Subject: Vacuum lifter for upright insulating glass

Hello,

We make glass-handling gear and sell it from our catalogue to insulating-glass plants. They keep asking for a battery-powered vacuum lifter, hung from the hall crane, that takes a finished unit upright off the line and sets it in a rack. We expect to build 100 a year.

It must lift 900 kg. Units that heavy are at least 2,700 mm long. Shorter ones, down to 1,300 mm, weigh up to 500 kg. Thickness runs from 4 mm single sheets to 50 mm units. The edge seal must not have to carry a sheet, and the unit must hang plumb. Before suction, nothing may press on the glass with more than 120 N at one spot. The line leaves the top 550 mm of both faces free. The lifter may be 2,300 mm long at most.

The crane has a 5 t swivel hook to DIN 15401. It is 44 mm thick at its seat and needs an opening of 80 x 120 mm. There is no power at the hook, so we want 24 V on board and 80 lifts from one charge. From the hook's seat to the glass edge we can spare 850 mm. The lifter should weigh under 270 kg. Between jobs it stands on the floor by itself, and must not tip when leaned by 10 degrees.

It works indoors on clean, dry glass, up to 800 m above the sea, to EN 13155. One burst hose or a dead battery must not drop the glass, and either must raise an alarm. Letting go must take two deliberate actions. The operator works and steers it while standing clear of the glass.

Our shop turns, mills, cuts and folds sheet, bends tube, welds and paints. Suppliers nearby cast, forge, extrude, mould plastics and rubber, wind springs, plate, and make circuit boards.

Regards,
Product management

## Design

## What 900 kg asks of the suction

The glass weighs 900 × 9.81 = 8.83 kN and hangs on friction alone. I design for twice that, 17.7 kN, at the vacuum where the alarm sounds. With one hose burst, the remaining pads must still hold 8.83 kN.

I start from a 300 mm pad, which seals at an effective 284 mm. At 0.65 bar and a friction of 0.5 it holds 0.0633 m² × 65 kPa × 0.5 = 2.06 kN. The load alone needs nine pads.

Two independent circuits cover the burst hose. At 0.70 bar a pad holds 2.22 kN. Four pads per circuit would hold 8.9 kN, which leaves no reserve. Five hold 11.1 kN, so the lifter gets ten pads.

## One face or both

| Option | At the brief's limits | Verdict |
|---|---|---|
| Pads on one face | nine 300 mm pads in a row are at least 2,700 mm long, and two rows at least 600 mm high; six of 360 mm would fit in 2,160 mm, but the far sheet hangs on the seal | out |
| Friction clamp, no suction | 17.7 kN ÷ (2 × 0.5) = 17.7 kN squeeze on each face | far over 120 N at one spot |
| Five pads on each face | 2,080 mm over the pads; both outer sheets held; load under the hook | chosen |
| Jaws sliding on rails | closing force acts 410 mm below the guides, which must be sealed against glass dust | out |
| Jaws hinged above the glass | two pins a jaw; pads must tilt a little | chosen |

The pads sit 430 mm apart, in facing pairs, so the squeeze passes straight through. Each circuit takes three pads on one jaw and two on the other, symmetric about the hook. If each jaw had its own circuit, one failure would leave a single sheet carrying everything. Hand valves shut off the four outer pads for short panes, leaving three pads on each circuit.

This sets the size of the pads. After a burst hose one sheet keeps only two pads, or one on a short unit. At 300 mm two would hold 4.43 kN for a sheet of 4.41 kN, and one 2.2 kN for 2.5 kN, so the edge seal would have to help. The pads therefore measure 360 mm and seal at 344 mm: 0.0929 m² × 70 kPa × 0.5 = 3.25 kN each, 1.47 and 1.33 times what those sheets need.

## Frame between hook and glass

A 20 mm lifting plate carries the hook's eye. It passes through the housing to a saddle on two posts, so sheet metal carries no glass. Below runs an 80 x 80 x 5 mm spine. Glass and jaws pull each end with about 5.0 kN, 420 mm outside the centre posts: 2.1 kNm ÷ 33 cm³ = 64 MPa in S355.

Each jaw hangs on two 20 mm pins, 580 mm to each side. The outer pads overhang by 280 mm, so the 60 mm jaw beam sees 0.88 kN × 0.28 m = 250 Nm at the hinge. Hung at its ends it would see over 900 Nm at mid-span. With the pins at 580 mm, I estimate that the pads carry 820 to 940 N each, still to be tested. Spherical bearings in the yokes take up the pull of the welds.

Four polyurethane buffers land on the glass edge and set the pads 270 mm below it. The inner two serve short panes.

## Closing without squeezing

Each pad rides on a ball-headed plunger with 12 mm of spring float and 5 degrees of tilt. The spring gives about 61 N when out and 91 N at half float. There, an inductive sensor in either middle arm stops the closing, whatever the thickness.

Two 24 V actuators push levers 155 mm above the hinges. Closing needs 5 × 91 N × 0.41 m = 187 Nm a jaw, or 600 N from each actuator. Under load the ball centres lie 10 mm from the hinge line with a unit as thin as 24 mm. That adds 4.4 kN × 10 mm = 44 Nm, making 745 N. The actuators give 2 kN and their screws lock themselves. Crossed links at both ends make the jaws move equally. A full stroke of 75 mm at 14 mm/s takes 5.4 s.

## Keeping hold when something fails

Each circuit has its own pump, 5.4 litre tank, check valve and latching valve, which stays as it is without power. Each tank's switch runs its pump through a relay, with no controller between. The horn and red lamps are held off only while both circuits hold or both are vented; a 9 V cell sounds the horn if the 24 V fail. Release takes two keys at once on the radio transmitter, or two buttons on the housing. The jaws open only while both circuits are vented.

Two 12 V, 35 Ah batteries sit at opposite ends for balance. Pumps, valves, actuators, radio, gauges, fittings, bearings, rating plate and push-pull pole are bought.

## Pieces at 100 a year

| Pieces | Material | Process and what it asks |
|---|---|---|
| Spine, posts, beams, arms, feet | S355 tube | sawn square, drilled; vents where welding closes a tube |
| Lifting plate, saddle, lugs, levers, soles | S355 plate | laser-cut; threads and pin bores finished after welding |
| Yokes | S355, 20 mm | laser-cut, bearing seats bored before welding |
| Pad sleeves | S355 | turned |
| Plungers, hinge pins | 42CrMo4 | turned; plungers hard chromed |
| Pad plates | 6061 | laser-cut discs, recess milled |
| Ball caps; ball seats | 6061; acetal | turned |
| Pad seals | nitrile | moulded on to the plate; 1,000 a year justify a mould |
| Valve blocks, distributors | 6061 flat bar | sawn, milled, drilled straight |
| Housing, lids, covers, guards | DC01, 1.5 and 2 mm | laser-cut, folded |
| Tanks | S235 | sawn tube, welded ends |
| Pad springs; control board | spring steel; FR4 | coiled; etched and assembled |

Only the seal needs a mould; the rest changes with a drawing.

## Hoses across a moving hinge

A 10 mm main drops from each valve block to a distributor on the spine. From there 8 mm hoses run in clips, cross to the jaws in slack loops, and go down behind the arms. Sensor leads pass close to the hinge axis. A notch in each actuator guard lets the motor lead move as the jaws open.

## Building and servicing it

1. Weld and paint the frame and jaws; press in bearings and bushes.
2. Build each pad on the bench, slide it into its arm, and fit washer, nut and plug from outside.
3. Hang the jaws on their pins, then fit links, actuators and guards.
4. Lower the housing over the lifting plate; fit tanks, valve blocks and pumps, with the batteries last.
5. Leak-test, set the switches and proof-load.

A pad comes off with four screws and its hose. Lids open the housing from above.

## Check against the brief

| Target | Verdict |
|---|---|
| 900 kg, EN 13155 indoors | met by calculation: ten pads hold 30.2 kN, 3.4 times the load, and 3.2 times at the estimated busiest pad; at twice the load the spine sees 2 × 64 = 128 MPa, and S355 yields at 355; proof test to come |
| One burst hose | met by calculation: 16.3 kN, 1.84 times the load; sheet by sheet, two pads hold 6.5 kN for 4.41 kN, and on a short 500 kg unit one pad holds 3.25 kN for 2.5 kN; in an uneven unit, a sheet over 330 kg on one pad or 660 kg on two would still load the seal, so the rating plate on the housing's front forbids it; that limit narrows the brief and stays open until product management has answered whether such units occur, and if they do, the pads must grow |
| 1,300 mm, 500 kg | met: six pads span 1,220 mm and hold 18.1 kN, 3.7 times the load |
| 4 to 50 mm thick | met: 4 mm needs 16 mm of closing and 16.4 mm is there, with 25 mm of actuator stroke left for tolerances; open, about 85 mm stays free between drooping pads |
| Seal unloaded, unit plumb | met for double units with both circuits working: both outer sheets held, symmetric about the hook; missed for the middle sheet of a triple unit, which hangs on its seals; may they carry it, or is the lifter for double units only? Product management must say |
| 120 N at one spot | faces: 91 N by calculation, but not yet shown for every pad: at 5 N/mm, 5.8 mm is left for spring and weld tolerances and for the jaws' run-on at about 19 mm/s, which must be added up and measured before release; if both sensors fail, the motor trip allows about 150 N, and 250 N on a short unit's six pads; the manual has each sensor tested on its own every working day, by pressing its pad in with the jaws stopped and watching the sensor's light, so that one failure is found before the other. Edge: missed if the crane is lowered too far, as the lifter's 2.4 kN then rests on two or four buffers; these must be sprung below 120 N each, with a switch that stops the crane by radio and travel for its stopping way; that way, and a stop input in the crane's control, have to be learnt from the plants first |
| Top 550 mm of the faces | met: 485 mm to the feet, jaws plumb; hand lines would hang lower, into the line, so the operator steers with a push-pull pole |
| Length 2,300 mm | met: 2,080 mm |
| Hook opening | met: 80 x 120 mm |
| Hook seat to glass 850 mm | met: 728 mm |
| Under 270 kg | estimate 243 kg, 13 kg of it for 360 mm pads instead of 300 mm and their lower feet; to be weighed |
| Stands, 10 degrees | estimate 11 degrees with jaws fully shut, the feet's edges 128 mm out and the centre of mass about 650 mm up; to be tested |
| 24 V, 80 lifts | 24 V met; at 30 s of pumping a lift, pumps and jaws use about 7 of 35 Ah; to be tested |
| 800 m above the sea | met by calculation: the pumps reach 0.90 bar × 921 ÷ 1,013 = 0.82 bar, about 0.78 in a deep low, and 0.75 is needed |
| Dead battery, alarm | valves latch and the 9 V cell sounds the horn; holding time to be tested |
| Two-action release, standing clear | release met: two keys on the radio; for steering, a 2.4 m push-pull pole, not in the model yet, comes with each lifter and hooks into the soles' 12 mm holes; with hands at 1.4 m and 1.5 m away from the glass it reaches 1.4 + √(2.4² − 1.5²) = 3.3 m up, enough for a glass edge at 3.7 m; this must be tried on a tall unit |
| 100 a year | met with the processes above |

The trade-offs are mine. The 1.84 reserve makes this an indoor lifter. On building sites, where each circuit must hold twice the load, it would be good for only about 770 kg (5 × 0.0929 m² × 65 kPa × 0.5 ÷ 2 = 7.55 kN). There is no load sensor, so the two-action release and the operator guard against letting go in the air. The pad lips clear the floor by only 35 mm when parked, less with the jaws open.

## Hard buffers

The model that follows still has plain buffers. They hold up its release, as does the pads' force until it is measured; triple and uneven units wait for their answer.

design.py (build123d, millimetres) builds the pieces and their assembly, and ends with product, the parts list, where each made piece names the folder of its shop programs. Part 1 of 3:

FILE: design.py
"""Crane-hung vacuum lifter for upright insulating glass: two hinged jaws, ten pads, two vacuum circuits, 24 V, 900 kg."""

import math

from build123d import *


# ---- Layout. Heights count from the pad centres, depths from the middle of the pane.
PITCH = 430
ARM_Y = 135
BEAM_Z, SPINE_Z, FLOOR_Z = 460, 480, 650
PANE_L, PANE_TOP = 2700, 270
PANE_T, PANE_H, PANE_TRAVEL = 24, 1500, 2400  # it stands on the line, which takes it away edgewise
LITE_T, SPACER = 4, 12  # its two sheets and the seal between their edges
PAD_HEIGHT = PANE_H - PANE_TOP

# ---- Stock: width, height, wall, corner radius
TUBE, SPINE_TUBE = 60, 80
SMALL_BOX = (TUBE, TUBE, 3, 6)
LARGE_BOX = (SPINE_TUBE, SPINE_TUBE, 5, 10)
TANK_BOX = (100, 150, 3, 6)
PLATE, HEAVY_PLATE, THIN_PLATE, SHEET = 10, 20, 6, 1.5
LEAD_IN = 0.5  # chamfer of pin holes and seats
VENT_D = 6  # lets weld gas out of closed tubes
CLEAR = {3: 3.4, 4: 4.5, 5: 5.5, 6: 6.6, 8: 9, 10: 11}
G14, G14_PITCH, G14_DRILL = 13.16, 1.337, 11.8  # ISO 228 G1/4
G18, G18_PITCH, G18_DRILL = 9.73, 0.907, 8.8  # ISO 228 G1/8

# ---- Top frame
SPINE_L = 1860
SPINE_TOP, SPINE_BOTTOM = SPINE_Z + SPINE_TUBE / 2, SPINE_Z - SPINE_TUBE / 2
POST_H = FLOOR_Z - PLATE - SPINE_TOP
CENTRE_POST_X, POST_X, BUFFER_X = 160, 555, 815
INNER_BUFFER_X = 370  # meets the panes that only the six inner pads hold
BUFFERS_X = (-BUFFER_X, -INNER_BUFFER_X, INNER_BUFFER_X, BUFFER_X)
SADDLE_L, SADDLE_W = 520, 160
WINDOW_L, WINDOW_W, WINDOW_Y = 164, 100, -18  # passes the mains, and the filters' bowls when they are unscrewed
SADDLE_BOLTS = [(x, y) for x in (-240, 240) for y in (-50, 50)]
TENON_W, TENON_PLAY = 60, 1
SHOULDER_X, SHOULDER_Z, CROWN_X, CROWN_Z = 250, 275, 80, 384  # lifting plate, from the saddle
LEG_X, FLARE_Z, ARCH_X, ARCH_Z = 210, 190, 110, 160
EYE_W, EYE_H, EYE_TOP = 80, 120, 348  # takes a 5 t hook, DIN 15401
POST_PLATE_W, POST_PLATE_L, STRAP_BOLT_Y = 80, 260, 115
BUFFER_PLATE_W, BUFFER_D = 72, 60
BUFFER_H = SPINE_BOTTOM - POST_H - PLATE - PANE_TOP
STOP_Z, STOP_BOSS_D, STOP_BOSS_L, STOP_D, STOP_H = 475, 25, 20, 25, 15
CLIP_X, CLIP_Z, LANE_Y, LANES_Z = (-520, -190, 190, 520), 498, 46, (482, 470)  # hose clips on the spine

# ---- Jaw hinges and drive
HINGE_Y, HINGE_Z, OPEN, SHUT = 65, 410, 11, -2.3  # shut far enough to seat the pads on a 4 mm pane
YOKE_X = 580  # hung here, a jaw beam sags alike at all five arms, and its pads share the load within 12 %
YOKE_R, YOKE_TOP, YOKE_HORN, YOKE_RIM, YOKE_PLAY, LUG_R = 30, 52, 48, 5, 0.5, 26
PIN_D, PIN_PLAY, PIN_L, PIN_END, PIN_CHAMFER = 20, 0.06, 70, 14, 1.5
BEARING_D, BEARING_W, BEARING_BALL, BEARING_BALL_W, SHOULDER_D = 35, 12, 29, 16, 31  # ISO 12240-1 GE 20 in an M7 seat: it aligns itself on the welded frame
BEARING_PRESS, CIRCLIP_GROOVE_D, CIRCLIP_GROOVE_W, CIRCLIP_T = 0.02, 37, 1.6, 1.5  # groove to DIN 472
SPACER_D, SPACER_L, END_PLAY = 26, 8, 1  # spacers locate both jaws at the right yoke; at the left one their forks float 6 each way
FORK = (BEARING_BALL_W + END_PLAY + PLATE) / 2 + SPACER_L
BEAM_L = 1880
CHEEK_X, CHEEK_FACE = (BEAM_L + PLATE) / 2, BEAM_L / 2 + PLATE
BEAM_AT = (ARM_Y - HINGE_Y, BEAM_Z - HINGE_Z)  # the jaw beam's middle, from its hinge
KEEPER_L, KEEPER_W, KEEPER_PITCH, KEEPER_BITE, KEEPER_PLAY = 50, 20, 30, 4, 0.5  # DIN 15058
KEEPER_X = PIN_D / 2 - KEEPER_BITE + KEEPER_W / 2
CRANK_R, CRANK_RIM = 52, 15
LINK_D, LINK_SPACER_D, LINK_SPACER_L = 10, 14, 6
EYE_D, EYE_T, EYE_BALL, EYE_BALL_W, FEMALE_L, FEMALE_THREAD, MALE_L, MALE_THREAD = 28, 10.5, 19, 14, 43, 20, 48, 28  # ISO 12240-4 rod ends, screwed together to the length that the welded jaws need
LINK_OFF = LINK_SPACER_L + EYE_BALL_W / 2
CRANK_ANGLE = math.acos(CRANK_R / HINGE_Y)  # the link stands square to both cranks, so the jaws turn equally
CRANK = (CRANK_R * math.cos(CRANK_ANGLE), CRANK_R * math.sin(CRANK_ANGLE))
LINK_L = 2 * math.hypot(HINGE_Y - CRANK[0], CRANK[1])
ACTUATOR_X, ACTUATOR_Y, ACTUATOR_Z, LEVER_R, LEVER_GAP = 710, 150, 565, 20, 28
CLEVIS_D, CLEVIS_PLAY, CLEVIS_HEAD_D, CLEVIS_HEAD, CLEVIS_END, CLEVIS_FLOAT = 12, 0.1, 18, 4, 4, 0.8
CLEVIS_GRIP, CLIP_GROOVE_D, CLIP_GROOVE_W = LEVER_GAP + 2 * PLATE + CLEVIS_FLOAT, 9, 1.15  # groove to DIN 6799
ROD_D, MOTOR_OFFSET = 24, 44
MOTOR_LEAD_X = ACTUATOR_X + MOTOR_OFFSET + 4  # where the lead leaves the gearbox
GUARD_X, GUARD_W, GUARD_L, GUARD_H, GUARD_T, GUARD_FOOT = 728, 116, 330, 84, 2, 26
GUARD_PROFILE = [(GUARD_W / 2 + GUARD_FOOT, 0), (GUARD_W / 2, 0), (GUARD_W / 2, GUARD_H), (-GUARD_W / 2, GUARD_H), (-GUARD_W / 2, 0), (-GUARD_W / 2 - GUARD_FOOT, 0)]
GUARD_SCREWS = [(s * (GUARD_W / 2 + 17), y) for s in (-1, 1) for y in (-20, 20)]
GUARD_NOTCH_W, GUARD_NOTCH_L, GUARD_NOTCH_R = 36, 50, 10  # in the roof: the actuator draws its lead into it as the jaws open

# ---- Arms
ARM_TOP, ARM_END, OUTER_ARM_END = BEAM_Z - TUBE / 2, -95, -180
FOOT_L, VALVE_X = 50, 55
VALVE_SCREWS = [(-14, -16), (14, 16)]
PARKING_D, PARKING_H = 60, 25  # feet that keep the lips at least 16 off the floor, also with the jaws open
POLE_HOLE, POLE_HOLE_X, SOLE_TAB = 12, -45, -62
LOW_CLIP_Z = 140
HIGH_CLIP_Z, DROP_X, DROP_Y, LEAD_X = 310, 24, 42, 15  # hose and sensor lead run down behind the arm

# ---- Pads and their mounts. Depths count from the glass face.
PAD_D, PAD_BODY_D, PAD_BACK_D, PAD_H, PAD_WAIST = 360, 316, 250, 38, 16  # after a burst hose, one pad still holds a 250 kg sheet
LIP_T, LIP_ROOT_D, RIB_TOP, RIB_ROOT, RIB_W, RIB_R, CHANNEL_W = 2, 296, 2, 8, 8, (14, 34, 54, 88, 112, 136, 159), 8
BEAD_D, BEAD_H = 348, 4  # the lip seals on a bead at its rim; the outermost rib keeps the rest of it off the glass
PLATE_D, PLATE_FACE, PLATE_T = 290, 16, 12
PLATE_BACK = PLATE_FACE + PLATE_T
PORT_R, PORT_ANGLE, SCREEN_D, SCREEN_T, SCREEN_GRIP = 72, 45, 16, 3, 0.6
PORT = (PORT_R * math.cos(math.radians(PORT_ANGLE)), PORT_R * math.sin(math.radians(PORT_ANGLE)))
CAP_D, CAP_FLANGE, CAP_PCD, CAP_BOSS_D, PILOT_D, PILOT_H, PILOT_PLAY = 84, 9, 64, 46, 40, 4, 0.2
CAP_FOOT = PLATE_BACK - PILOT_H + 0.5
BALL_D, BALL_Z, BALL_PLAY, BALL_FLAT_D, TILT = 32, 43, 0.2, 10, 5
SPRING_SEAT, CAP_TOP, NOSE_D, NECK_HOLE = 52, 58, 31, 22.7  # the neck meets its hole at the full tilt
SEAT_TOP, SEAT_HOLE = 36, 12
STEM_D, STEM_PLAY, STEM_END, STUD_D, STUD_L, RELIEF_D, RELIEF_L = 20, 0.1, 113, 12, 23, 9.4, 4
KEY_AF, KEY_DEPTH, KEY_PILOT, KEY_PILOT_DEPTH = 6, 7, 6.2, 10  # an ISO 2936 key holds the plunger through the socket that turns its nut
FLOAT, GUIDE_D, GUIDE_L, GUIDE_FLANGE = 12, 25, 30, 2.5
BUSH_PRESS = 0.05  # the guide bush is so much larger than its H7 seat
SLEEVE_D, SLEEVE_PLAY, SLEEVE_FACE, SLEEVE_BORE = 44, 0.4, 88, 34
SLEEVE_NOSE, SLEEVE_END = CAP_TOP + FLOAT + GUIDE_FLANGE, ARM_Y + TUBE / 2 - PANE_T / 2
GRIP = -math.degrees(FLOAT / 2 / HINGE_Z)
SPRING_D, SPRING_WIRE, SPRING_COILS, SPRING_FREE, SPRING_FITTED = 39, 3, 3.5, 48, SLEEVE_FACE - SPRING_SEAT
STOP_WASHER_D, STOP_WASHER_T = 30, 6
SENSOR_D, SENSOR_PITCH, SENSOR_L, SENSOR_GAP = 8, 1, 32, 1  # IEC 60947-5-2 M8
SENSOR_Z = STEM_END + STOP_WASHER_T + FLOAT / 2  # the middle pad's stop washer reaches it at half of the float, which ends the closing
SENSOR_Y, SENSOR_FACE = ARM_Y - PANE_T / 2 - SENSOR_Z, STOP_WASHER_D / 2 + SENSOR_GAP

# ---- Housing. Heights count from the top of its floor.
BOX_L, BOX_W, BOX_H, BOX_FLANGE = 1260, 300, 228, 20
INNER_W, INNER_H, DECK_Z = BOX_W - 2 * SHEET, BOX_H - 2 * SHEET, FLOOR_Z + SHEET
BOX_PROFILE = [(BOX_FLANGE - BOX_W / 2, INNER_H), (-INNER_W / 2, INNER_H), (-INNER_W / 2, 0), (INNER_W / 2, 0), (INNER_W / 2, INNER_H), (BOX_W / 2 - BOX_FLANGE, INNER_H)]
VENT_COLUMNS, VENT_ROWS, VENT_PITCH, VENT_H = ((375, 14), (455, 34), (555, 34)), 19, 10, 4  # each column: place, width
PANEL_Z, DIAL_X, DIAL_D, LAMP_X, DISPLAY_X, DISPLAY_W = 116, (-275, 275), 63, (-175, -95), (145, 185), 31
MAIN_SWITCH_AT, PANEL_HOLE = (320, 48), 22
RATING_PLATE, RATING_AT = (120, 70, 1), (25, 128)  # on the front, between lamps and displays
BACK_Z, STOP_BUTTON_X, RELEASE_X, METER_X, BREAKER_X, CHARGER_X, RECEIVER_X = 193, 0, (-100, 100), -170, 170, 380, -380
OPEN_BUTTON_X, REAR_LAMP_X, HORN_X, HORN_HOLE = -50, 50, -240, 30
CHARGER_SCREWS, RECEIVER_SCREWS, INLET, AERIAL_HOLE = (-65, 65), (-40, 40), (28, 20), 12
GLAND_Y, GLAND_Z, GLAND_D = 132, 190, 16  # beside the batteries' way out
PANEL_GAP = 0.3  # between end panel and housing, filled by the weld
LID_SCREWS = [(x, y) for x in (30, 315, 605) for y in (12 - BOX_W / 2, BOX_W / 2 - 12)]
LID_GAP, LID_LIP, LID_SLOT_W, FLOOR_SLOT_W = 0.5, 16, 24, 36
LID_END = BOX_L / 2 + 2
LID_PROFILE = [(LID_END, -LID_LIP), (LID_END, 0), (LID_GAP, 0)]
COVER_W, COVER_H, COVER_RETURN = 240, 122, 36
COVER_T, COVER_SCREW_X = 2, (-105, 105)
COVER_PROFILE = [(COVER_T - COVER_W / 2, COVER_RETURN), (COVER_T - COVER_W / 2, 0), (COVER_W / 2 - COVER_T, 0), (COVER_W / 2 - COVER_T, COVER_RETURN)]

# ---- Inside the housing
BATTERY, TERMINAL, BATTERY_PAD_T, BATTERY_PAD_SQUEEZE = (130, 195, 155), (42, 72), 12, 4  # size U1
LINER_H, LINER_T = 80, 5  # foam on the strap's legs, squeezed to 3.5
STRAP_W, STRAP_T, STRAP_Y, STRAP_FOOT = 40, 2, 101, 128
TRAY_W, TRAY_L, TRAY_LIP = BATTERY[0] + 4, 200, 22
TRAY_PROFILE = [(-TRAY_W / 2, TRAY_LIP), (-TRAY_W / 2, 0), (TRAY_W / 2, 0), (TRAY_W / 2, TRAY_LIP)]
STRAP_H = BATTERY[2] + BATTERY_PAD_T - BATTERY_PAD_SQUEEZE
STRAP_PROFILE = [(STRAP_FOOT, 0), (STRAP_Y, 0), (STRAP_Y, STRAP_H), (-STRAP_Y, STRAP_H), (-STRAP_Y, 0), (-STRAP_FOOT, 0)]
TANK_X, TANK_Y, TANK_L, TANK_LIFT, TANK_FOOT, TANK_STUD = 245, 68, 400, 12, 32, 20  # 5.4 litres
TANK_TOP, TANK_END_T = TANK_LIFT + TANK_BOX[1], 3
TANK_END_PROFILE = [(TANK_END_T, TANK_TOP), (TANK_END_T, TANK_END_T), (TANK_FOOT, TANK_END_T)]
TANK_PORT_D, TANK_PORT_H, TANK_HOLE, TANK_SPIGOT_D = 26, 12, 18, 17.8
TANK_PORTS, TANK_SWITCH_H, TANK_SWITCH_LEAD = (0, -110), 32, (16, 20)  # along the tank: its hose, and the switch that runs its pump
PUMP_X, PUMP_Y, MOUNT_H, PUMP_FOOT_T, PUMP_INLET = 378, -40, 20, 4, (-116, 108)
PUMP_FEET = [(x, y) for x in (-30, 30) for y in (-44, 44)]
BLOCK, BLOCK_X, BLOCK_Y, GALLERY_Z, GALLERY_D = (140, 40, 60), 80, -48, 42, 8
SENSE_PORTS, SOLENOID_X, SOLENOID_PORT, CHECK_X = (24, 42), 76, 10, 112  # along the valve block
BLOCK_SCREWS, SOLENOID_H = [(12, 14), (132, -14)], 26
SOLENOID_SCREWS = [(-17, -15), (15, 12)]  # the valve fits one way round only: work port to the pads, supply port to the tank
G14_DEPTH, G18_DEPTH, FILTER_L, CHECK_H = 10, 9, 36, 36
DISTRIBUTOR, DISTRIBUTOR_X, INLET_X, OUTLETS = (104, 65, 35), 57, -31, {-1: (-32, 0, 32), 1: (-16, 16)}
DISTRIBUTOR_SCREWS = [(16, -22), (-34, 22)]
ELBOW_H, ELBOW_REACH, STRAIGHT_H, DROP_D, MAIN_D, SENSE_D = 18, 24, 22, 8, 10, 4  # push-in fittings and their hoses
WIRE_Y, WIRE_Z, HOLDER_X = 15, 214, {-1: (-200, 200), 1: (-200, 70)}  # the long battery leads lie in holders on the lifting plate
BOARD, BOARD_X, BOARD_Z, STANDOFF_L = (190, 160, 1.6), 25, 128, 10
BOARD_HOLES = [(x, y) for x in (-89, 0, 89) for y in (-74, 74)]
CELL, CELL_AT = (54, 30, 21), (60, -20)  # IEC 6LR61 in its holder
CELL_RIVET_D, CELL_RIVETS = 2.3, [(-13.2, -11.1), (0.3, 11.2), (13.8, -11.1)]  # the holder's fixing holes
HEAVY_PINS = {"supply": (7.2, 4.5), "stop": (3.96, 1.7)}  # pitch and hole of XT60 and JST VH
TOP_ROW, LOW_ROW, XH_PITCH = 64, -64, 2.5
# No plug fits a socket of another kind, and the two of a kind may change places without harm.
POLES = {"Horn plug": 2, "Sensor plug": 3, "Valve plug": 4, "Switch plug": 5, "Front plug": 6, "Back plug": 7, "Radio plug": 8}  # JST XH
PLUGS = {"Supply plug": (15.6, 8.2, 24), "Stop plug": (7.9, 8.5, 17), "Pump plug": (9.6, 9.6, 22), "Actuator plug": (12, 8.5, 24),
         **{name: (XH_PITCH * (poles + 1), 5.8, 10) for name, poles in POLES.items()}}
SOCKETS = {
    "supply": ("Supply plug", -16, TOP_ROW), "stop": ("Stop plug", 24, TOP_ROW), "right actuator": ("Actuator plug", 48, TOP_ROW), "left actuator": ("Actuator plug", 72, TOP_ROW),
    "right pump": ("Pump plug", -72, TOP_ROW), "left pump": ("Pump plug", -46, TOP_ROW), "right valve": ("Valve plug", -72, LOW_ROW), "left valve": ("Valve plug", 76, LOW_ROW),
    "right switch": ("Switch plug", -81, -12), "left switch": ("Switch plug", -81, -34), "front sensor": ("Sensor plug", 23, LOW_ROW), "rear sensor": ("Sensor plug", 8, LOW_ROW),
    "horn": ("Horn plug", 37, LOW_ROW), "front": ("Front plug", 55, LOW_ROW), "back": ("Back plug", -14, LOW_ROW), "radio": ("Radio plug", -44, LOW_ROW)}
TRANSMITTER, TRANSMITTER_AT = (60, 180, 36), (260, 105)  # the operator carries it; between jobs it stands in its cradle on the back
CRADLE_BACK, CRADLE_WALL, CRADLE_POCKET, CRADLE_SCREWS = 9, 3, 70, (-60, 0)

# ---- The crane's hook block
HOOK_D, HOOK_TOP, SHEAVE_Z, SHEAVE_D, SHEAVE_W = 44, 1205, 1560, 390, 130

BASE = (Align.CENTER, Align.CENTER, Align.MIN)
HUNG = (Align.CENTER, Align.CENTER, Align.MAX)
SIDES = (-1, 1)
HOUSING_SIDES = (Rot(0, 0, 180), Rot(0, 0, 0))  # left, right


def spots(places, points):
    """Where points of a piece lie, for each of its places."""
    return [tuple((place * Pos(x, y)).position)[:2] for place in places for x, y in points]


BLOCK_PLACES = [Pos(0, BLOCK_Y) * side * Pos(BLOCK_X, 0) for side in HOUSING_SIDES]
PUMP_PLACES = [Pos(0, PUMP_Y) * side * Pos(PUMP_X, 0) for side in HOUSING_SIDES]
DISTRIBUTOR_PLACES = [side * Pos(DISTRIBUTOR_X, 0) for side in HOUSING_SIDES]
BLOCK_TAPS, PUMP_STUDS, DISTRIBUTOR_TAPS = spots(BLOCK_PLACES, BLOCK_SCREWS), spots(PUMP_PLACES, PUMP_FEET), spots(DISTRIBUTOR_PLACES, DISTRIBUTOR_SCREWS)
GUARD_PLACES = [side * Pos(GUARD_X, 0) for side in HOUSING_SIDES]
GUARD_TAPS = spots(GUARD_PLACES, GUARD_SCREWS)
TANK_STUDS = [(s * TANK_X + e * (TANK_L / 2 + TANK_STUD), TANK_Y) for s in SIDES for e in SIDES]
STRAP_BOLTS = [(s * POST_X, e * STRAP_BOLT_Y) for s in SIDES for e in SIDES]
LID_NUTS = spots(HOUSING_SIDES, LID_SCREWS)
BUTTONS_X = (STOP_BUTTON_X, *RELEASE_X, METER_X, BREAKER_X, OPEN_BUTTON_X, REAR_LAMP_X)
BACK_SCREWS_X = [*(CHARGER_X + x for x in CHARGER_SCREWS), *(RECEIVER_X + x for x in RECEIVER_SCREWS)]


# ---- Sketches that several pieces use


def box_section(width, height, wall, radius, plane=Plane.XY):
    with BuildSketch(plane) as section:
        RectangleRounded(width, height, radius)
        RectangleRounded(width - 2 * wall, height - 2 * wall, radius - wall, mode=Mode.SUBTRACT)
    return section.sketch


def outline(corners, plane=Plane.XY):
    """A polygon; a corner (x, y, radius) is rounded."""
    with BuildSketch(plane) as face:
        with BuildLine():
            Polyline(*[c[:2] for c in corners], close=True)
        make_face()
        for x, y, radius in (c for c in corners if len(c) == 3):
            fillet(face.vertices().sort_by_distance((x, y, 0))[0], radius)
    return face.sketch


def around(*circles):
    """The outline stretched round circles (x, y, radius), listed anticlockwise."""
    pairs = list(zip(circles, circles[1:] + circles[:1]))
    normals = [math.atan2(b[1] - a[1], b[0] - a[0]) - math.acos((a[2] - b[2]) / math.dist(a[:2], b[:2])) for a, b in pairs]
    rim = lambda c, angle: (c[0] + c[2] * math.cos(angle), c[1] + c[2] * math.sin(angle))
    with BuildSketch() as face:
        with BuildLine():
            for (a, b), before, after in zip(pairs, normals[-1:] + normals[:-1], normals):
                if a[2]:
                    ThreePointArc(rim(a, before), rim(a, before + (after - before) % math.tau / 2), rim(a, after))
                Line(rim(a, after), rim(b, after))
        make_face()
    return face.sketch


def folded(points, thickness, plane):
    """The section of a sheet that lies to the right of the points and is bent square at each, one thickness in radius."""
    ways = [(Vector(b) - Vector(a)).normalized() for a, b in zip(points, points[1:])]
    rights = [Vector(w.Y, -w.X) * thickness for w in ways]
    near, far = [points[0]], [tuple(Vector(points[0]) + rights[0])[:2]]
    for k, point in enumerate(points[1:-1]):
        left_turn = ways[k].cross(ways[k + 1]).Z > 0
        near.append((*point, thickness * (1 if left_turn else 2)))
        far.append((*tuple(Vector(point) + rights[k] + rights[k + 1])[:2], thickness * (2 if left_turn else 1)))
    return outline([*near, points[-1], tuple(Vector(points[-1]) + rights[-1])[:2], *far[::-1]], plane)


def revolved(*corners):
    """A round piece from its half section (radius, z)."""
    with BuildPart() as piece:
        revolve(outline(corners, Plane.XZ), Axis.Z)
    return piece.part


def hexagon(across_flats, z=0):
    with BuildSketch(Plane.XY.offset(z)) as face:
        RegularPolygon(across_flats / 2, 6, major_radius=False)
    return face.sketch


def bore(diameter, depth, *planes, point=False):
    """Holes that run from the origins of the planes against their normals; a blind one ends in the drill's point."""
    tip = diameter / 2 / math.tan(math.radians(59)) if point else 0
    with Locations(*planes):
        add(revolved((0, 0), (0, -depth - tip), (diameter / 2, -depth), (diameter / 2, 0)), mode=Mode.SUBTRACT)


def rims(piece, diameter):
    """The round edges of that diameter."""
    return piece.edges().filter_by(GeomType.CIRCLE).filter_by(lambda edge: edge.is_closed and abs(2 * edge.radius - diameter) < 0.01)


def facing(point, normal):
    return Plane(origin=point, z_dir=normal)


# ---- Top frame

SPINE_VENTS = [*((s * x, 1) for s in SIDES for x in (CENTRE_POST_X, POST_X)), *((x, -1) for x in BUFFERS_X)]


def make_spine():
    half, wall = SPINE_TUBE / 2, LARGE_BOX[2]
    with BuildPart() as spine:
        extrude(box_section(*LARGE_BOX, Plane.YZ), SPINE_L / 2, both=True)
        bore(VENT_D, wall, *[facing((x, 0, up * half), (0, 0, up)) for x, up in SPINE_VENTS])
        bore(5, wall, *[facing((x, y, half), (0, 0, 1)) for x, y in DISTRIBUTOR_TAPS + GUARD_TAPS])
        bore(5, wall, *[facing((x, s * half, CLIP_Z - SPINE_Z), (0, s, 0)) for x in CLIP_X for s in SIDES])
        bore(CLEAR[10], wall, *[facing((e * BUFFER_X, s * half, STOP_Z - SPINE_Z), (0, s, 0)) for e in SIDES for s in SIDES])
    return spine.part


def make_centre_post():
    with BuildPart() as post:
        extrude(box_section(*LARGE_BOX), POST_H)
    return post.part


def make_post():
    with BuildPart() as post:
        extrude(box_section(*SMALL_BOX), POST_H)
    return post.part


def make_saddle():
    with BuildPart() as saddle:
        with BuildSketch():
            RectangleRounded(SADDLE_L, SADDLE_W, 8)
            with Locations((0, WINDOW_Y)):
                RectangleRounded(WINDOW_L, WINDOW_W, 8, mode=Mode.SUBTRACT)
            with GridLocations(2 * CENTRE_POST_X, 0, 2, 1):
                Rectangle(TENON_W + TENON_PLAY, HEAVY_PLATE + TENON_PLAY, mode=Mode.SUBTRACT)
        extrude(amount=PLATE)
        with Locations(*SADDLE_BOLTS):
            Hole(8 / 2)
        with Locations(*BLOCK_TAPS):
            Hole(5 / 2)
        bore(4, 12, *[facing((x, s * SADDLE_W / 2, PLATE / 2), (0, s, 0)) for x in COVER_SCREW_X for s in SIDES], point=True)
    return saddle.part


def make_lifting_plate():
    inner, outer = CENTRE_POST_X - TENON_W / 2, CENTRE_POST_X + TENON_W / 2
    right = [(ARCH_X, ARCH_Z, 50), (ARCH_X, 0), (inner, 0), (inner, -PLATE + 2), (outer, -PLATE + 2), (outer, 0), (LEG_X, 0), (SHOULDER_X, FLARE_Z, 50), (SHOULDER_X, SHOULDER_Z, 12), (CROWN_X, CROWN_Z, 50)]
    with BuildPart() as plate:
        with BuildSketch():
            add(outline(right + [(-x, *rest) for x, *rest in right[::-1]]))
            with Locations((0, EYE_TOP - EYE_H / 2)):
                SlotOverall(EYE_H, EYE_W, rotation=90, mode=Mode.SUBTRACT)
        extrude(amount=HEAVY_PLATE / 2, both=True)
    return plate.part


def make_post_plate():
    with BuildPart() as plate:
        with BuildSketch():
            RectangleRounded(POST_PLATE_W, POST_PLATE_L, 12)
        extrude(amount=PLATE)
        with GridLocations(0, 2 * STRAP_BOLT_Y, 1, 2):
            Hole(8 / 2)
    return plate.part


def make_buffer_plate():
    with BuildPart() as plate:
        with BuildSketch():
            RectangleRounded(BUFFER_PLATE_W, BUFFER_PLATE_W, 10)
        extrude(amount=PLATE)
        Hole(10 / 2)
    return plate.part


def make_yoke():
    """Cradles the spine from below. Its bearings go in from +z, against a shoulder and under a circlip."""
    top, seats = YOKE_TOP - YOKE_RIM, [(s * HINGE_Y, 0) for s in SIDES]
    with BuildPart() as yoke:
        with BuildSketch():
            add(around((-HINGE_Y, 0, YOKE_R), (HINGE_Y, 0, YOKE_R), (YOKE_HORN, top, YOKE_RIM), (-YOKE_HORN, top, YOKE_RIM)))
            with Locations((0, SPINE_Z - HINGE_Z)):
                RectangleRounded(SPINE_TUBE + YOKE_PLAY, SPINE_TUBE, LARGE_BOX[3] - 1, mode=Mode.SUBTRACT)
        extrude(amount=HEAVY_PLATE / 2, both=True)
        with Locations((0, 0, HEAVY_PLATE / 2)), Locations(*seats):
            CounterBoreHole(SHOULDER_D / 2, BEARING_D / 2, (HEAVY_PLATE + BEARING_W) / 2)
        chamfer(rims(yoke, BEARING_D).group_by(Axis.Z)[-1], LEAD_IN)
        with Locations((0, 0, BEARING_W / 2)), Locations(*seats):
            Cylinder(CIRCLIP_GROOVE_D / 2, CIRCLIP_GROOVE_W, align=BASE, mode=Mode.SUBTRACT)
    return yoke.part


def make_stop_boss():
    with BuildPart() as boss:
        Cylinder(STOP_BOSS_D / 2, STOP_BOSS_L, align=BASE)
        chamfer(boss.edges().filter_by(GeomType.CIRCLE).sort_by(Axis.Z)[-1], 1)
        Hole(10 / 2)
    return boss.part


# ---- Jaws. Cheek, lug and lever are drawn from the hinge, x away from the pane.

ARMS_X = [k * PITCH for k in range(-2, 3)]
ARM_CLIPS = ((-1, HIGH_CLIP_Z), (1, LOW_CLIP_Z))


def make_jaw_beam():
    with BuildPart() as beam:
        extrude(box_section(*SMALL_BOX, Plane.YZ), BEAM_L / 2, both=True)
        bore(VENT_D, SMALL_BOX[2], *[facing((x, 0, -TUBE / 2), (0, 0, -1)) for x in ARMS_X])
    return beam.part


def arm_tube(end):
    """Tapped for its hose's clips, high on the left and low on the right."""
    with BuildPart() as arm:
        extrude(box_section(*SMALL_BOX, Plane.XY.offset(end)), ARM_TOP - end)
        with Locations(Plane.XZ):
            Hole((SLEEVE_D + SLEEVE_PLAY) / 2)
        bore(5, SMALL_BOX[2], *[facing((s * TUBE / 2, 0, z), (s, 0, 0)) for s, z in ARM_CLIPS])
    return arm.part


def make_arm():
    return arm_tube(ARM_END)


def make_centre_arm():
    with BuildPart() as arm:
        add(arm_tube(ARM_END))
        bore(CLEAR[SENSOR_D], SMALL_BOX[2], facing((-TUBE / 2, SENSOR_Y, 0), (-1, 0, 0)))
    return arm.part


def make_outer_arm():
    return arm_tube(OUTER_ARM_END)


def make_foot():
    with BuildPart() as foot:
        extrude(box_section(*SMALL_BOX, Plane.YZ.offset(TUBE / 2)), FOOT_L)
        bore(3, SMALL_BOX[2], *[facing((VALVE_X + x, y, TUBE / 2), (0, 0, 1)) for x, y in VALVE_SCREWS])
    return foot.part


def make_sole():
    """The parking foot screws into it; the operator's push-pull pole hooks into its tab, clear of the floor."""
    with BuildPart() as sole:
        with BuildSketch():
            with Locations((FOOT_L / 2, 0)):
                RectangleRounded(TUBE + FOOT_L, TUBE, SMALL_BOX[3])
            with Locations((POLE_HOLE_X / 2, 0)):
                SlotCenterToCenter(-POLE_HOLE_X, 2 * (POLE_HOLE_X - SOLE_TAB))
        extrude(amount=PLATE)
        Hole(10 / 2)
        with Locations((POLE_HOLE_X, 0)):
            Hole(POLE_HOLE / 2)
        chamfer(rims(sole, POLE_HOLE), 2 * LEAD_IN)
    return sole.part


def make_cheek():
    """Closes the jaw beam, and is the crank of a link."""
    (x, z), corner = BEAM_AT, TUBE / 2 - 5
    with BuildPart() as cheek:
        extrude(around((-CRANK[0], -CRANK[1], CRANK_RIM), (x - corner, -CRANK[1], CRANK_RIM / 2), (x + corner, z - corner, 10), (x + corner, z + corner, 10), (x - corner, z + corner, 10), (-CRANK[0], CRANK[1], CRANK_RIM)), PLATE / 2, both=True)
        with Locations(*[(-CRANK[0], s * CRANK[1]) for s in SIDES]):  # one takes the link's bolt: the upper on one jaw, the lower on the other
            Hole(LINK_D / 2)
    return cheek.part


def make_lug():
    (x, z), half = BEAM_AT, TUBE / 2
    with BuildPart() as lug:
        with BuildSketch():
            add(around((0, 0, LUG_R), (KEEPER_X + 8, -16, 14), (x + half - 10, z - half - 4, 4), (x + half - 10, z + half - 10, 4), (x - half - 4, z + half - 10, 4)))
            with Locations((x, z)):
                Rectangle(TUBE, TUBE, mode=Mode.SUBTRACT)
        extrude(amount=PLATE / 2, both=True)
        Hole(PIN_D / 2)
        chamfer(rims(lug, PIN_D), LEAD_IN)
    return lug.part


def make_keeper_lug():
    with BuildPart() as lug:
        add(make_lug())
        with Locations(*[(KEEPER_X, s * KEEPER_PITCH / 2) for s in SIDES]):
            Hole(6 / 2)
    return lug.part


LEVER_EYE = (ACTUATOR_Y - HINGE_Y, ACTUATOR_Z - HINGE_Z)


def make_lever():
    x, top, half = BEAM_AT[0], BEAM_AT[1] + TUBE / 2, TUBE / 2
    with BuildPart() as lever:
        extrude(around((x - half, top, 0), (x + half, top, 0), (*LEVER_EYE, LEVER_R)), PLATE / 2, both=True)
        with Locations(LEVER_EYE):
            Hole(CLEVIS_D / 2)
        chamfer(rims(lever, CLEVIS_D), LEAD_IN)
    return lever.part


def make_guard():
    with BuildPart() as guard:
        extrude(folded(GUARD_PROFILE, GUARD_T, Plane.XZ), GUARD_L / 2, both=True)
        with Locations(*GUARD_SCREWS):
            Hole(CLEAR[6] / 2)
        with BuildSketch(Plane.XY.offset(GUARD_H)), Locations((MOTOR_LEAD_X - GUARD_X, GUARD_L / 2)):
            RectangleRounded(GUARD_NOTCH_W, 2 * GUARD_NOTCH_L, GUARD_NOTCH_R)
        extrude(amount=GUARD_T, mode=Mode.SUBTRACT)
    return guard.part


def make_hinge_pin():
    """z = 0 is the keeper lug's outer face."""
    with BuildPart() as pin:
        with Locations((0, 0, PIN_END)):
            Cylinder((PIN_D - PIN_PLAY) / 2, PIN_L, align=HUNG)
        chamfer(pin.edges().filter_by(GeomType.CIRCLE), PIN_CHAMFER)
        with Locations((KEEPER_X, 0, 0)):
            Box(KEEPER_W, KEEPER_L, THIN_PLATE + KEEPER_PLAY, align=BASE, mode=Mode.SUBTRACT)
    return pin.part


def make_keeper():
    with BuildPart() as keeper:
        with BuildSketch():
            RectangleRounded(KEEPER_W, KEEPER_L, 3)
        extrude(amount=THIN_PLATE)
        with GridLocations(0, KEEPER_PITCH, 1, 2):
            Hole(CLEAR[6] / 2)
    return keeper.part


def make_clevis_pin():
    end = CLEVIS_GRIP + CLIP_GROOVE_W + CLEVIS_END
    with BuildPart() as pin:
        Cylinder(CLEVIS_HEAD_D / 2, CLEVIS_HEAD, align=HUNG)
        Cylinder((CLEVIS_D - CLEVIS_PLAY) / 2, end, align=BASE)
        chamfer(pin.edges().filter_by(GeomType.CIRCLE).sort_by(Axis.Z)[-1], 1)
        with BuildSketch(Plane.XY.offset(CLEVIS_GRIP)):
            Circle(CLEVIS_D)
            Circle(CLIP_GROOVE_D / 2, mode=Mode.SUBTRACT)
        extrude(amount=CLIP_GROOVE_W, mode=Mode.SUBTRACT)
    return pin.part


# ---- Pads and mounts, along z from the glass face

CAP_HOLES = [(CAP_PCD / 2 * math.cos(k * math.pi / 2), CAP_PCD / 2 * math.sin(k * math.pi / 2)) for k in range(4)]


def make_pad_seal():
    body, lip = PAD_BODY_D / 2, PAD_D / 2
    with BuildPart() as seal:
        revolve(outline([(0, RIB_ROOT), (LIP_ROOT_D / 2, RIB_ROOT), (BEAD_D / 2 - 3, BEAD_H), (BEAD_D / 2, 0), (lip, 0), (lip, LIP_T), (body, PAD_WAIST, 6), (body - 2, PAD_H, 12), (PAD_BACK_D / 2 + 8, PAD_H, 4),
                         (PAD_BACK_D / 2, PLATE_BACK), (PLATE_D / 2, PLATE_BACK), (PLATE_D / 2, PLATE_FACE), (0, PLATE_FACE)], Plane.XZ), Axis.Z)
        with BuildSketch(Plane.XY.offset(RIB_TOP)):  # friction ribs, with channels to the port
            for radius in RIB_R[::-1]:
                Circle(radius + RIB_W / 2)
                Circle(radius - RIB_W / 2, mode=Mode.SUBTRACT)
            with PolarLocations(0, 2, PORT_ANGLE, 180):
                Rectangle(PAD_D, CHANNEL_W, mode=Mode.SUBTRACT)
        extrude(amount=RIB_ROOT - RIB_TOP)
        with Locations(PORT):
            Hole((SCREEN_D - SCREEN_GRIP) / 2)
    return seal.part


def make_pad_plate():
    with BuildPart() as plate:
        with Locations((0, 0, PLATE_FACE)):
            Cylinder(PLATE_D / 2, PLATE_T, align=BASE)
        with Locations((0, 0, PLATE_BACK)):
            Hole(PILOT_D / 2, PILOT_H)
        chamfer(rims(plate, PILOT_D).sort_by(Axis.Z)[-1], LEAD_IN)
        with Locations(*CAP_HOLES):
            Hole(8 / 2)
        with Locations(PORT):
            Hole(G14 / 2)
    return plate.part


def make_ball_cap():
    pilot, socket, flange = (PILOT_D - PILOT_PLAY) / 2, (BALL_D + BALL_PLAY) / 2, PLATE_BACK + CAP_FLANGE
    with BuildPart() as cap:
        revolve(outline([(socket, CAP_FOOT + 0.3), (socket + 0.3, CAP_FOOT), (pilot - 0.5, CAP_FOOT), (pilot, CAP_FOOT + 0.5), (pilot, PLATE_BACK), (CAP_D / 2, PLATE_BACK), (CAP_D / 2, flange - 1), (CAP_D / 2 - 1, flange), (CAP_BOSS_D / 2, flange),
                         (CAP_BOSS_D / 2, SPRING_SEAT), (NOSE_D / 2, SPRING_SEAT), (NOSE_D / 2, CAP_TOP - 0.5), (NOSE_D / 2 - 0.5, CAP_TOP), (NECK_HOLE / 2, CAP_TOP), (NECK_HOLE / 2, BALL_Z), (socket, BALL_Z)], Plane.XZ), Axis.Z)
        with Locations((0, 0, BALL_Z)):
            Sphere(socket, arc_size1=0, align=None, mode=Mode.SUBTRACT)
        with Locations(*CAP_HOLES):
            Hole(CLEAR[8] / 2)
    return cap.part


def make_ball_seat():
    with BuildPart() as seat:
        with Locations((0, 0, SEAT_TOP)):
            Cylinder((BALL_D - BALL_PLAY) / 2, SEAT_TOP - PLATE_BACK + PILOT_H, align=HUNG)
        with Locations((0, 0, BALL_Z)):
            Sphere((BALL_D + BALL_PLAY) / 2, mode=Mode.SUBTRACT)
        Hole(SEAT_HOLE / 2)
    return seat.part


def make_plunger():
    ball, stem, stud, flat, end = BALL_D / 2, (STEM_D - STEM_PLAY) / 2, STUD_D / 2, BALL_FLAT_D / 2, STEM_END + STUD_L
    neck, bottom = (stem, BALL_Z + math.sqrt(ball**2 - stem**2)), BALL_Z - math.sqrt(ball**2 - flat**2)
    with BuildPart() as plunger:
        with BuildSketch(Plane.XZ):
            with BuildLine():
                ThreePointArc((flat, bottom), (ball, BALL_Z), neck)
                Polyline(neck, (stem, STEM_END - 0.5), (stem - 0.5, STEM_END), (RELIEF_D / 2, STEM_END), (RELIEF_D / 2, STEM_END + RELIEF_L), (stud, STEM_END + RELIEF_L), (stud, end - 1.5), (stud - 1.5, end), (0, end), (0, bottom), (flat, bottom))
            make_face()
        revolve(axis=Axis.Z)
        bore(KEY_PILOT, KEY_PILOT_DEPTH, facing((0, 0, end), (0, 0, 1)), point=True)
        extrude(hexagon(KEY_AF, end), -KEY_DEPTH, mode=Mode.SUBTRACT)
    return plunger.part


def make_pad_sleeve():
    outer, nose = SLEEVE_D / 2, NOSE_D / 2
    return revolved((GUIDE_D / 2, SLEEVE_NOSE + 0.5), (GUIDE_D / 2 + 0.5, SLEEVE_NOSE), (nose - 0.5, SLEEVE_NOSE), (nose, SLEEVE_NOSE + 0.5), (nose, SLEEVE_FACE), (outer, SLEEVE_FACE), (outer, SLEEVE_END - 1), (outer - 1, SLEEVE_END),
                    (SLEEVE_BORE / 2 + 0.5, SLEEVE_END), (SLEEVE_BORE / 2, SLEEVE_END - 0.5), (SLEEVE_BORE / 2, STEM_END), (GUIDE_D / 2, STEM_END))


def make_sensor_sleeve():
    with BuildPart() as sleeve:
        add(make_pad_sleeve())
        bore(SENSOR_D, SLEEVE_D / 2, facing((-SLEEVE_D / 2, 0, SENSOR_Z), (-1, 0, 0)))
    return sleeve.part


def make_pad_spring():
    return ring(SPRING_D - 2 * SPRING_WIRE, SPRING_D, SPRING_FITTED)


# ---- Housing and what is made for its inside


def make_housing():
    front, back = Plane.XZ.offset(INNER_W / 2), Plane.XZ.offset(-BOX_W / 2)
    with BuildPart() as housing:
        extrude(folded(BOX_PROFILE, SHEET, Plane.YZ), BOX_L / 2, both=True)
        with BuildSketch(front):
            for x, width in VENT_COLUMNS:
                with Locations((0, INNER_H / 2)), GridLocations(2 * x, VENT_PITCH, 2, VENT_ROWS):
                    Rectangle(width, VENT_H)
            with Locations(*[(x, PANEL_Z) for x in DIAL_X]):
                Circle(DIAL_D / 2 + 0.25)
            with Locations(*[(x, PANEL_Z) for x in LAMP_X], MAIN_SWITCH_AT):
                Circle(PANEL_HOLE / 2 + 0.15)
            with Locations(*[(x, PANEL_Z) for x in DISPLAY_X]):
                Rectangle(DISPLAY_W + 0.3, DISPLAY_W + 0.3)
            with Locations(*[(BOARD_X - x, BOARD_Z + y) for x, y in BOARD_HOLES]):
                Circle(4.2 / 2)
        extrude(amount=SHEET, mode=Mode.SUBTRACT)
        with BuildSketch(back):
            with Locations(*[(x, BACK_Z) for x in BUTTONS_X]):
                Circle(PANEL_HOLE / 2 + 0.15)
            with Locations((HORN_X, BACK_Z)):
                Circle(HORN_HOLE / 2 + 0.15)
            with Locations(*[(x, BACK_Z) for x in BACK_SCREWS_X], *[(TRANSMITTER_AT[0], TRANSMITTER_AT[1] + z) for z in CRADLE_SCREWS]):
                Circle(CLEAR[4] / 2)
            with Locations((CHARGER_X, BACK_Z)):
                RectangleRounded(INLET[0] + 1, INLET[1] + 1, 2)
            with Locations((RECEIVER_X, BACK_Z)):
                Circle(AERIAL_HOLE / 2)
        extrude(amount=SHEET, mode=Mode.SUBTRACT)
        with BuildSketch():  # the floor
            RectangleRounded(2 * SHOULDER_X + 6, FLOOR_SLOT_W, 4)
            with Locations((0, WINDOW_Y)):
                RectangleRounded(WINDOW_L, WINDOW_W, 8)
            for diameter, places in ((CLEAR[8], SADDLE_BOLTS + STRAP_BOLTS), (CLEAR[5], BLOCK_TAPS), (5, PUMP_STUDS), (6, TANK_STUDS)):
                with Locations(*places):
                    Circle(diameter / 2)
        extrude(amount=-SHEET, mode=Mode.SUBTRACT)
        with BuildSketch(Plane.XY.offset(INNER_H)):  # clinch nuts in the flanges
            with Locations(*LID_NUTS):
                Circle(6.4 / 2)
        extrude(amount=SHEET, mode=Mode.SUBTRACT)
    return housing.part


def make_end_panel():
    with BuildPart() as panel:
        with BuildSketch():
            RectangleRounded(INNER_W - 2 * PANEL_GAP, INNER_H - 2 * PANEL_GAP, SHEET, align=(Align.CENTER, Align.MIN))
            with Locations((GLAND_Y, GLAND_Z)):
                Circle(GLAND_D / 2 + 0.15, mode=Mode.SUBTRACT)
        extrude(amount=SHEET)
    return panel.part


def make_lid():
    with BuildPart() as lid:
        extrude(folded(LID_PROFILE, SHEET, Plane.XZ), BOX_W / 2, both=True)
        with BuildSketch():
            RectangleRounded(2 * SHOULDER_X + 4, LID_SLOT_W, 2)
            with Locations(*LID_SCREWS):
                Circle(CLEAR[6] / 2)
        extrude(amount=SHEET, mode=Mode.SUBTRACT)
    return lid.part


def make_centre_cover():
    """Hides the distributors. Its inner face is y = 0, its top edge z = 0."""
    with BuildPart() as cover:
        extrude(folded(COVER_PROFILE, COVER_T, Plane.XY), COVER_H, dir=(0, 0, -1))
        Box(2 * COVER_W, 2 * COVER_RETURN + 2, PLATE + 2, align=HUNG, mode=Mode.SUBTRACT)  # the returns stop short of the saddle
        Box(COVER_W - 6 * COVER_T, COVER_T, PLATE + 2, align=(Align.CENTER, Align.MAX, Align.MAX))
        bore(CLEAR[4], COVER_T, *[facing((x, -COVER_T, -PLATE / 2), (0, -1, 0)) for x in COVER_SCREW_X])
    return cover.part


def make_battery_strap():
    with BuildPart() as strap:
        extrude(folded(STRAP_PROFILE, STRAP_T, Plane.YZ), STRAP_W / 2, both=True)
        with GridLocations(0, 2 * STRAP_BOLT_Y, 1, 2):
            Hole(CLEAR[8] / 2)
    return strap.part


def make_battery_tray():
    """z = 0 is the face that the battery stands on."""
    with BuildPart() as tray:
        extrude(folded(TRAY_PROFILE, STRAP_T, Plane.XZ), TRAY_L / 2, both=True)
        with BuildSketch():
            RectangleRounded(STRAP_W, 2 * STRAP_FOOT, 4)
        extrude(amount=-STRAP_T)
        with GridLocations(0, 2 * STRAP_BOLT_Y, 1, 2):
            Hole(CLEAR[8] / 2)
    return tray.part


def make_battery_pad():
    with BuildPart() as pad:
        with BuildSketch():
            RectangleRounded(STRAP_W, BATTERY[1] - 15, 3)
        extrude(amount=BATTERY_PAD_T)
    return pad.part


def make_battery_liner():
    with BuildPart() as liner:
        with BuildSketch():
            RectangleRounded(STRAP_W, LINER_H, 3)
        extrude(amount=LINER_T)
    return liner.part


def make_tank_shell():
    with BuildPart() as shell:
        extrude(box_section(*TANK_BOX, Plane.YZ), TANK_L / 2, both=True)
        bore(TANK_HOLE, TANK_BOX[2], *[facing((x, 0, TANK_BOX[1] / 2), (0, 0, 1)) for x in TANK_PORTS])
    return shell.part


def make_tank_end():
    with BuildPart() as end:
        extrude(folded(TANK_END_PROFILE, TANK_END_T, Plane.XZ), TANK_BOX[0] / 2, both=True)
        fillet(end.edges().filter_by(Axis.X).group_by(Axis.Z)[-1], TANK_BOX[3])
        with BuildSketch(), Locations((TANK_STUD, 0)):  # takes up the welded tank's length
            SlotOverall(9, 7)
        extrude(amount=TANK_END_T, mode=Mode.SUBTRACT)
    return end.part


def make_tank_port():
    with BuildPart() as port:
        Cylinder(TANK_PORT_D / 2, TANK_PORT_H, align=BASE)
        chamfer(port.edges().filter_by(GeomType.CIRCLE).sort_by(Axis.Z)[-1], 1)
        Cylinder(TANK_SPIGOT_D / 2, TANK_BOX[2], align=HUNG)
        chamfer(port.edges().filter_by(GeomType.CIRCLE).sort_by(Axis.Z)[0], 0.5)
        Hole(G14 / 2)
    return port.part


GALLERY_L = (SOLENOID_X - SOLENOID_PORT + 4, BLOCK[0] - SOLENOID_X - SOLENOID_PORT + 4)  # pad side, tank side
PORT_DEPTH, SOLENOID_HOLE, SOLENOID_TAP = 15, 7, 12


def make_valve_block():
    """Two galleries, which the solenoid valve on top joins: filter, dial and switch on the one, tank and check valve on the other."""
    length, width, height = BLOCK
    top = lambda x, y=0: facing((x, y, height), (0, 0, 1))
    mouths = (facing((0, 0, GALLERY_Z), (-1, 0, 0)), facing((length, 0, GALLERY_Z), (1, 0, 0)))
    with BuildPart() as block:
        Box(length, width, height, align=(Align.MIN, Align.CENTER, Align.MIN))
        for mouth, depth in zip(mouths, GALLERY_L):
            bore(GALLERY_D, depth, mouth, point=True)
        bore(G14_DRILL, PORT_DEPTH, *mouths, point=True)
        bore(G14, G14_DEPTH, *mouths, top(CHECK_X))
        bore(G14_DRILL, height - GALLERY_Z, top(CHECK_X), point=True)
        bore(G18_DRILL, height - GALLERY_Z, *map(top, SENSE_PORTS), point=True)
        bore(G18, G18_DEPTH, *map(top, SENSE_PORTS))
        bore(SOLENOID_HOLE, height - GALLERY_Z, *[top(SOLENOID_X + s * SOLENOID_PORT) for s in SIDES], point=True)
        bore(4, SOLENOID_TAP, *[top(SOLENOID_X + x, y) for x, y in SOLENOID_SCREWS])
        bore(3.3, SOLENOID_TAP + 2, *[top(SOLENOID_X + x, y) for x, y in SOLENOID_SCREWS], point=True)
        bore(CLEAR[5], height, *[top(x, y) for x, y in BLOCK_SCREWS])
    return block.part


DISTRIBUTOR_GALLERY = DISTRIBUTOR[0] - 14


def make_distributor():
    length, width, height = DISTRIBUTOR
    outlets = [facing((x, s * width / 2, height / 2), (0, s, 0)) for s, row in OUTLETS.items() for x in row]
    inlet, mouth = facing((INLET_X, 0, height), (0, 0, 1)), facing((length / 2, 0, height / 2), (1, 0, 0))
    with BuildPart() as block:
        Box(length, width, height, align=BASE)
        bore(G14_DRILL, DISTRIBUTOR_GALLERY, mouth, point=True)
        bore(G14_DRILL, PORT_DEPTH, *outlets, inlet, point=True)
        bore(GALLERY_D, width / 2, *outlets, point=True)
        bore(G14, G14_DEPTH, *outlets, inlet, mouth)
        with Locations(*DISTRIBUTOR_SCREWS):
            Hole(CLEAR[5] / 2)
    return block.part


def make_control_board():
    with BuildPart() as board:
        with BuildSketch():
            Rectangle(*BOARD[:2])
            with Locations(*BOARD_HOLES):
                Circle(3.2 / 2, mode=Mode.SUBTRACT)
            with Locations(CELL_AT), Locations(*CELL_RIVETS):
                Circle(CELL_RIVET_D / 2, mode=Mode.SUBTRACT)
            for name, (pitch, hole) in HEAVY_PINS.items():
                with Locations(SOCKETS[name][1:]), GridLocations(pitch, 0, 2, 1):
                    Circle(hole / 2, mode=Mode.SUBTRACT)
        extrude(amount=BOARD[2])
    return board.part


# ---- Standard parts


def ring(inside, outside, height):
    with BuildPart() as piece:
        Cylinder(outside / 2, height, align=BASE)
        Hole(inside / 2)
    return piece.part


def flanged_bush(inside, outside, length, flange_d, flange):
    """The flange stands on z = 0."""
    return revolved((inside / 2, flange - length), (outside / 2 - 0.5, flange - length), (outside / 2, flange - length + 1), (outside / 2, 0), (flange_d / 2, 0), (flange_d / 2, flange), (inside / 2 + 0.5, flange), (inside / 2, flange - 0.5))


def cap_screw(d, length):
    head, key = {3: (5.5, 2.5), 4: (7, 3), 5: (8.5, 4), 6: (10, 5), 8: (13, 6), 10: (16, 8)}[d]
    with BuildPart() as screw:
        add(revolved((0, -length), (d / 2 - 0.5, -length), (d / 2, 0.5 - length), (d / 2, 0), (head / 2, 0), (head / 2, 0.9 * d), (head / 2 - 0.1 * d, d), (0, d)))
        extrude(hexagon(key, d), -0.55 * d, mode=Mode.SUBTRACT)
    return screw.part


def button_screw(d, length):
    head, height, key = {3: (5.7, 1.65, 2), 4: (7.6, 2.2, 2.5), 5: (9.5, 2.75, 3)}[d]
    with BuildPart() as screw:
        add(revolved((0, -length), (d / 2 - 0.4, -length), (d / 2, 0.4 - length), (d / 2, 0), (head / 2, 0), (head / 2, 0.15 * height), (0.45 * head, 0.4 * height), (0.2 * head, height), (0, height)))
        extrude(hexagon(key, height), -0.6 * height, mode=Mode.SUBTRACT)
    return screw.part

def nut(d, across_flats, height, collar=0):
    with BuildPart() as piece:
        extrude(hexagon(across_flats), height)
        if collar:
            Cylinder(0.44 * across_flats, height + collar, align=BASE)
        Hole(d / 2)
    return piece.part


def stud(d, length):
    return revolved((0, 0), (d / 2, 0), (d / 2, length - 0.6), (d / 2 - 0.6, length), (0, length))


def make_clinch_nut():
    return revolved((2.5, -0.9), (3.2, -0.9), (3.2, 0), (4.35, 0), (4.35, 2), (2.5, 2))


def e_clip(groove, outside, thickness):
    with BuildPart() as clip:
        with BuildSketch():
            Circle(outside / 2)
            Circle(groove / 2, mode=Mode.SUBTRACT)
            Rectangle(outside, 0.85 * groove, align=(Align.MIN, Align.CENTER), mode=Mode.SUBTRACT)
        extrude(amount=thickness)
    return clip.part


def make_circlip():
    with BuildPart() as clip:
        with BuildSketch():
            Circle(CIRCLIP_GROOVE_D / 2)
            Circle(CIRCLIP_GROOVE_D / 2 - 3.4, mode=Mode.SUBTRACT)
            Rectangle(CIRCLIP_GROOVE_D, 8, align=(Align.MIN, Align.CENTER), mode=Mode.SUBTRACT)
        extrude(amount=CIRCLIP_T)
    return clip.part


def bearing_ball(diameter, width, hole):
    with BuildPart() as ball:
        Sphere(diameter / 2)
        Box(2 * diameter, 2 * diameter, width, mode=Mode.INTERSECT)
        Hole(hole / 2)
    return ball.part


def bearing_race(diameter, width, ball):
    with BuildPart() as race:
        Cylinder(diameter / 2, width)
        chamfer(rims(race, diameter), LEAD_IN)
        Sphere(ball / 2 + 0.03, mode=Mode.SUBTRACT)
    return race.part


def make_female_rod_end():
    """Its shank lies along x."""
    with BuildPart() as end:
        add(bearing_race(EYE_D, EYE_T, EYE_BALL))
        with BuildSketch(Plane.YZ.offset(EYE_BALL / 2 + 2)):
            Circle(EYE_T / 2 - LEAD_IN)
        with BuildSketch(Plane.YZ.offset(FEMALE_L - FEMALE_THREAD - 3)):
            Circle(7.5)
        loft()
        with Locations(Plane.YZ.offset(FEMALE_L)):
            Cylinder(7.5, FEMALE_THREAD + 3, align=HUNG)
        with BuildSketch(Plane.YZ.offset(FEMALE_L)):
            RegularPolygon(17 / 2, 6, major_radius=False)
        extrude(amount=-7)
        bore(LINK_D, FEMALE_THREAD, facing((FEMALE_L, 0, 0), (1, 0, 0)))
    return end.part


def make_male_rod_end():
    with BuildPart() as end:
        add(bearing_race(EYE_D, EYE_T, EYE_BALL))
        with Locations(Plane.YZ.offset(MALE_L)):
            Cylinder(LINK_D / 2, MALE_L - EYE_BALL / 2 - 2, align=HUNG)
    return end.part


def buffer(diameter, height, stud_l):
    """A rubber buffer on an M10 stud."""
    return revolved((0, -stud_l), (5, -stud_l), (5, 0), (diameter / 2, 0), (diameter / 2, height, 3), (0, height))


def cap_of(width, height, wall, radius):
    inside = width - 2 * wall + 1.2  # its ribs stand proud of the tube's bore
    with BuildPart() as cap:
        with BuildSketch():
            RectangleRounded(width, height, radius)
        extrude(amount=5)
        chamfer(cap.edges().group_by(Axis.Z)[-1], 2)
        extrude(box_section(inside, inside, 2, radius - wall), -5)
    return cap.part


def make_sleeve_plug():
    radius = SLEEVE_BORE / 2
    return revolved((0, -1), (radius - 2, -1), (radius - 2, -8), (radius - 0.5, -8), (radius + 0.4, -7), (radius + 0.4, 0), (radius + 2, 0), (radius + 1, 1.5), (0, 1.5))


def make_pad_screen():
    with BuildPart() as screen:
        Cylinder(SCREEN_D / 2, SCREEN_T, align=BASE)
        with Locations((0, 0), *PolarLocations(4.2, 6).locations):
            Hole(3 / 2)
    return screen.part


def make_drop_clip():
    """Lies on an arm's side, z = 0, with its screw at the origin, and reaches behind the arm along y."""
    with BuildPart() as clip:
        with Locations((0, -7)):
            Box(14, DROP_Y + 14, 3, align=(Align.CENTER, Align.MIN, Align.MIN))
        with Locations((0, DROP_Y)):
            Box(14, 14, TUBE / 2 - LEAD_X + 4, align=HUNG)
        Hole(CLEAR[5] / 2)
        for x, diameter in ((DROP_X, DROP_D + 1), (LEAD_X, 4.5)):
            with Locations(facing((0, DROP_Y, x - TUBE / 2), (1, 0, 0))):
                Hole(diameter / 2)
    return clip.part


def make_hose_clip():
    """Stands on z = 0 with its screw at the origin."""
    lanes = [(0, z - CLIP_Z) for z in LANES_Z]
    with BuildPart() as clip:
        with Locations((0, 8, 0)):
            Box(14, 16, 3, align=(Align.CENTER, Align.MAX, Align.MIN))
        with Locations((0, -8, 0)):
            Box(14, 28, 2 * (LANE_Y - SPINE_TUBE / 2), align=(Align.CENTER, Align.MAX, Align.MIN))
        Hole(CLEAR[5] / 2)
        with Locations(*[facing((0, y, LANE_Y - SPINE_TUBE / 2), (1, 0, 0)) for _, y in lanes]):
            Hole(DROP_D / 2 + 0.5)
    return clip.part


def make_cable_holder():
    height = WIRE_Y - HEAVY_PLATE / 2
    with BuildPart() as holder:
        Box(19, 19, 1.5, align=BASE)
        Box(8, 8, height + 4, align=BASE)
        with Locations(facing((0, 0, height), (1, 0, 0))):
            Hole(4.5 / 2)
    return holder.part


def elbow(hose):
    """A push-in swivel elbow on G1/4; the hose leaves along x."""
    with BuildPart() as fitting:
        Cylinder(G14 / 2, 8, align=HUNG)
        extrude(hexagon(17), 6)
        Cylinder(7, ELBOW_H + hose / 2 + 4, align=BASE)
        with Locations(Plane.YZ), Locations((0, ELBOW_H)):
            Cylinder(hose / 2 + 3.5, ELBOW_REACH, align=BASE)
        bore(7, ELBOW_H + 11, facing((0, 0, -8), (0, 0, -1)))
        bore(hose - 2, ELBOW_REACH, facing((ELBOW_REACH, 0, ELBOW_H), (1, 0, 0)))
        bore(hose, 2, facing((ELBOW_REACH, 0, ELBOW_H), (1, 0, 0)))
    return fitting.part


def straight_fitting(thread, across_flats, hose, height):
    with BuildPart() as fitting:
        Cylinder(thread / 2, 7, align=HUNG)
        extrude(hexagon(across_flats), height - 8)
        Cylinder(hose / 2 + 3, height, align=BASE)
        Hole(hose / 2 - 0.75)
        bore(hose, 2, facing((0, 0, height), (0, 0, 1)))
    return fitting.part


def make_port_plug():
    with BuildPart() as plug:
        add(revolved((0, -8), (G14 / 2, -8), (G14 / 2, 0), (9, 0), (9, 3), (0, 3)))
        extrude(hexagon(6, 3), -5, mode=Mode.SUBTRACT)
    return plug.part


SHUT_OFF_BASE, SHUT_OFF_H, SHUT_OFF_OUTLET = 5, 50, (26, 22)
